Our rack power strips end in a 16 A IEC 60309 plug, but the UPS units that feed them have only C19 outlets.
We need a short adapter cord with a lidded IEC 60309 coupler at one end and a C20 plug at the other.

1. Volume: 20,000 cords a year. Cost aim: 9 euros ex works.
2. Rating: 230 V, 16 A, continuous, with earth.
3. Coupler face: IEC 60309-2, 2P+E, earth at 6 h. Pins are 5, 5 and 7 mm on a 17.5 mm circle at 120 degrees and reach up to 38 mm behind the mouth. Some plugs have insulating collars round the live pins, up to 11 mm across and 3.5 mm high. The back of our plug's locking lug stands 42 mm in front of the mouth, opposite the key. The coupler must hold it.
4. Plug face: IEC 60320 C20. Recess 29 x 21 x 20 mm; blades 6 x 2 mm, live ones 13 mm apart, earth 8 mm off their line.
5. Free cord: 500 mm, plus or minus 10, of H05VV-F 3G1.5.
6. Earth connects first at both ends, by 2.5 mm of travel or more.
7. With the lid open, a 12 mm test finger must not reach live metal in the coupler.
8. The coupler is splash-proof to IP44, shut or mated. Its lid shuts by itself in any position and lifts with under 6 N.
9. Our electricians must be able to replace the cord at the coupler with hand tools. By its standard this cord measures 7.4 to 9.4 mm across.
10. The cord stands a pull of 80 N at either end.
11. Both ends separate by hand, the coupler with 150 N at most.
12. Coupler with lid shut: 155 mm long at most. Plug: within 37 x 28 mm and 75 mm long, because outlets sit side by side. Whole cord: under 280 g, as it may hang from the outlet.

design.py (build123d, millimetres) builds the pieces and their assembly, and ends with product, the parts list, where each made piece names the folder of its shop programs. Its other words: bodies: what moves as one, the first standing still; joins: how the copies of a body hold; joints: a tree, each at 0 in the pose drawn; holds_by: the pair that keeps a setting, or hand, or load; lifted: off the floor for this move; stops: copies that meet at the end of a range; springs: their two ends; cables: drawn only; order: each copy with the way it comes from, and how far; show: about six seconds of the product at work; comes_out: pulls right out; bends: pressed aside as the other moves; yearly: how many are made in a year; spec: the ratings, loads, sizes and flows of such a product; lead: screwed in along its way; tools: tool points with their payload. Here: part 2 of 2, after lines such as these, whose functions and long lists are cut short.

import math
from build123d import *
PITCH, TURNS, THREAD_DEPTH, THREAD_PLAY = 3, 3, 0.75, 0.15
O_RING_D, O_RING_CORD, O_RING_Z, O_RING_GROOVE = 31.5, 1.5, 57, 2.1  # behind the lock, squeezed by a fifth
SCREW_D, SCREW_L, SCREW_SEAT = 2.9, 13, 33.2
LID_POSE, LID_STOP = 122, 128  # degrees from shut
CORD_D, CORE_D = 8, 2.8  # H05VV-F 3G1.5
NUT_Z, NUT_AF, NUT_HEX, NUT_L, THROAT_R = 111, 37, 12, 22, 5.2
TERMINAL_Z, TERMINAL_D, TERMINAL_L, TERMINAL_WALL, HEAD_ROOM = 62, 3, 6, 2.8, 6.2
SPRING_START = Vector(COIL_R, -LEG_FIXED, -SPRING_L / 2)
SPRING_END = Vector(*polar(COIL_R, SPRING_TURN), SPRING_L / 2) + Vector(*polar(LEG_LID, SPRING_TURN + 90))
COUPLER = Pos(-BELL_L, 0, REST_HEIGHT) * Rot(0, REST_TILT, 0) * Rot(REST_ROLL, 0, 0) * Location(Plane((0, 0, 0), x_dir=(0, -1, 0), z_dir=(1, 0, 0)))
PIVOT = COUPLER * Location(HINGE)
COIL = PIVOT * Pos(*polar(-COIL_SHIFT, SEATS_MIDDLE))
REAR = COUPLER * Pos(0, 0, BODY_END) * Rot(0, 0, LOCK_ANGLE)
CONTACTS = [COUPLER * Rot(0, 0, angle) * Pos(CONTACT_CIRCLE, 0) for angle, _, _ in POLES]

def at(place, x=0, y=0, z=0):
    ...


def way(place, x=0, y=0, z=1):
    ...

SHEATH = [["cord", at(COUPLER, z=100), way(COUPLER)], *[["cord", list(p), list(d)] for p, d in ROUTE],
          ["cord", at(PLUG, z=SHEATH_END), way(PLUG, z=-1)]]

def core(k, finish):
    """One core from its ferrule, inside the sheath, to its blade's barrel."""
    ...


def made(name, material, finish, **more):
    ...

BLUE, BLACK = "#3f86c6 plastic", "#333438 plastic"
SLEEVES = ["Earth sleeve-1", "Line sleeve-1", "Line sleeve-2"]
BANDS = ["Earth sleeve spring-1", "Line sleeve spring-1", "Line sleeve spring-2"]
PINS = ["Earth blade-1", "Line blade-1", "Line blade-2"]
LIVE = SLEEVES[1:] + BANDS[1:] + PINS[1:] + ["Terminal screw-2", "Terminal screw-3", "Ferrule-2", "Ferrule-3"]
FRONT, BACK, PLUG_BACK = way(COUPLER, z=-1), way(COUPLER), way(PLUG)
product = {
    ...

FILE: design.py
    "pieces": {
        **made("Front housing", "PA6 V0", BLUE),
        **made("Rear housing", "PA6 V0", BLUE),
        **made("Housing lock", "PA6 V0", BLUE),
        **made("Lid", "PA6 V0", BLUE),
        **made("Hinge pin", "stainless steel 304", "stainless steel"),
        **made("Lid spring", "stainless spring steel 301", "stainless steel", flexible=True),
        **made("Carrier", "PA6 V0", "white plastic"),
        **made("Carrier back", "PA6 V0", "white plastic"),
        **made("Earth sleeve", "brass C360", "nickel"),
        **made("Line sleeve", "brass C360", "nickel"),
        **made("Earth sleeve spring", "stainless spring steel 301", "stainless steel", flexible=True),
        **made("Line sleeve spring", "stainless spring steel 301", "stainless steel", flexible=True),
        **made("Gland seal", "rubber EPDM", "black rubber"),
        **made("Gland cage", "PA6", "#b9c0c0 plastic", flexible=True, set=True),
        **made("Gland nut", "PA6", "#b9c0c0 plastic"),
        **made("Shroud", "PBT-GF30 V0", BLACK),
        **made("Earth blade", "brass C260", "nickel"),
        **made("Line blade", "brass C260", "nickel"),
        **made("Premould", "PVC", BLACK),
        **made("Overmould", "PVC", BLACK),
        "O-ring": {"bought": f"ORING {O_RING_D}x{O_RING_CORD}"},
        "Carrier screw": {"bought": f"TAPPING {SCREW_D}x{SCREW_L}"},
        "Terminal screw": {"bought": f"ISO7045 M{TERMINAL_D}x{TERMINAL_L}"},
        "Ferrule": {"bought": "wire end ferrule DIN 46228-1, 1.5 mm2 x 7", "material": "copper", "finish": "tin", "grams": 0.1},
    },
    "bodies": {"cord": ["Front housing-1"], "lid": ["Lid-1"], "nut": ["Gland nut-1"]},

    # The rear housing is screwed on and locked, and has no joint here as it comes off only for rewiring
    # The cores are crimped in the ferrules and the blades' barrels, and the sheath is bonded in both mouldings; cables take no joins
    "joins": [["Hinge pin-1", "Front housing-1", "press"], ["Housing lock-1", "Rear housing-1", "snap"],
              *[[b, s, "snap"] for b, s in zip(BANDS, SLEEVES)],
              *[[pin, "Shroud-1", "press"] for pin in PINS], *[["Premould-1", insert, "overmould"] for insert in ["Shroud-1", *PINS]],
              ["Overmould-1", "Shroud-1", "overmould"], ["Overmould-1", "Premould-1", "overmould"]],
    # The lid's spring shuts it from anywhere in its range. Lid and nut are worked with the coupler in the hand.
    # The nut's 0 is tight on this cord; on the thinnest, of 7.4, it goes on for 30 degrees
    "joints": [{"name": "lid", "type": "hinge", "on": "cord", "moves": "lid", "at": at(PIVOT), "axis": way(PIVOT),
                "range": [-LID_POSE, LID_STOP - LID_POSE], "holds_by": "posed", "lifted": True},
               {"name": "gland", "type": "screw", "on": "cord", "moves": "nut", "at": at(COUPLER, z=NUT_Z), "axis": BACK, "pitch": PITCH,
                "range": [0, 360 * TURNS], "comes_out": True, "lifted": True, "holds_by": ["Gland nut-1", "Gland cage-1"]}],
    "stops": [{"joint": "lid", "at": end, "between": ["Lid-1", "Front housing-1"]} for end in (-LID_POSE, LID_STOP - LID_POSE)],
    "bends": [["Gland cage-1", "Gland nut-1"]],
    "springs": [{"copy": "Lid spring-1", "from": ["cord", at(COIL, *SPRING_START)], "to": ["lid", at(COIL, *SPRING_END)]}],
    # The earth core is green and yellow, and the three cores are twisted in the sheath
    "cables": [{"d": CORD_D, "finish": BLACK, "through": SHEATH}, core(0, "green plastic"), core(1, "brown plastic"), core(2, "blue plastic")],
    # Premould and overmould are moulded round what is there, not slid on; nut, cage, seal and rear housing go on the cord first
    "order": [
        {"put": ["Shroud-1"]},
        {"put": PINS, "from": PLUG_BACK, "travel": 35},
        {"put": ["Premould-1"], "from": PLUG_BACK, "travel": 15},
        {"put": ["Overmould-1"], "from": PLUG_BACK, "travel": 30},
        {"put": ["Front housing-1"], "from": [0, 0, 1], "travel": 70},
        {"group": "insert", "steps": [
            {"put": ["Carrier back-1"]},
            *[step for k, (s, b) in enumerate(zip(SLEEVES, BANDS), 1) for step in (
                {"group": f"contact {k}", "steps": [{"put": [s]}, {"put": [b], "from": FRONT, "travel": 10}]},
                {"put": [f"@contact {k}"], "from": FRONT, "travel": 60})],
            {"put": ["Carrier-1"], "from": FRONT, "travel": 40}]},
        {"put": ["@insert"], "from": FRONT, "travel": 70},
        {"put": ["Carrier screw-1", "Carrier screw-2"], "from": FRONT, "travel": 50},
        {"group": "sprung lid", "steps": [{"put": ["Lid-1"]}, {"put": ["Lid spring-1"], "from": BACK, "travel": 25}]},
        {"put": ["@sprung lid"], "from": way(COUPLER, -1, 0, 0), "travel": 30},
        {"put": ["Hinge pin-1"], "from": way(PIVOT, z=-1), "travel": 35},
        {"put": ["O-ring-1"], "from": BACK, "travel": 12},
        {"put": ["Ferrule-1", "Ferrule-2", "Ferrule-3"], "from": BACK, "travel": 15},
        *[{"put": [f"Terminal screw-{k}"], "from": way(place, 1, 0, 0), "travel": 15} for k, place in enumerate(CONTACTS, 1)],
        {"put": ["Rear housing-1"], "from": BACK, "travel": 30, "lead": PITCH, "at": at(REAR)},
        {"put": ["Housing lock-1"], "from": way(REAR, 1, 0, 0), "travel": 10},
        {"put": ["Gland seal-1"], "from": BACK, "travel": 15},
        {"put": ["Gland cage-1"], "from": BACK, "travel": 20},
        {"put": ["Gland nut-1"], "from": BACK, "travel": 24, "lead": PITCH, "at": at(REAR)},
    ],
    "show": [{"move": {"lid": -LID_POSE}, "seconds": 1.5}, {"move": {"lid": LID_STOP - LID_POSE}, "seconds": 2},
             {"move": {"lid": -LID_POSE}, "seconds": 1}, {"move": {"lid": 0}, "seconds": 1.5}],
    # IP44 holds for the coupler alone, and the blades are live only while an outlet covers them
    "spec": {"volts": 230, "ip": 44, "grams": 267, "live": {name: 230 for name in LIVE},
             "loads": [{"on": "Gland cage-1", "newtons": 80, "way": BACK}, {"on": "Gland nut-1", "newtons": 80, "way": BACK},
                       {"on": "Rear housing-1", "newtons": 150, "way": BACK},
                       {"on": "Overmould-1", "newtons": 60, "way": PLUG_BACK}, {"joint": "lid", "newtons": 30}],
             "mates": [["Front housing-1", "IEC 60309 16"], ["Shroud-1", "C20"]],
             "swap": {"pull": BACK, "grip": "Rear housing-1", "release": "lid", "tools": False}, "amps": {name: 16 for name in SLEEVES + PINS}},
}
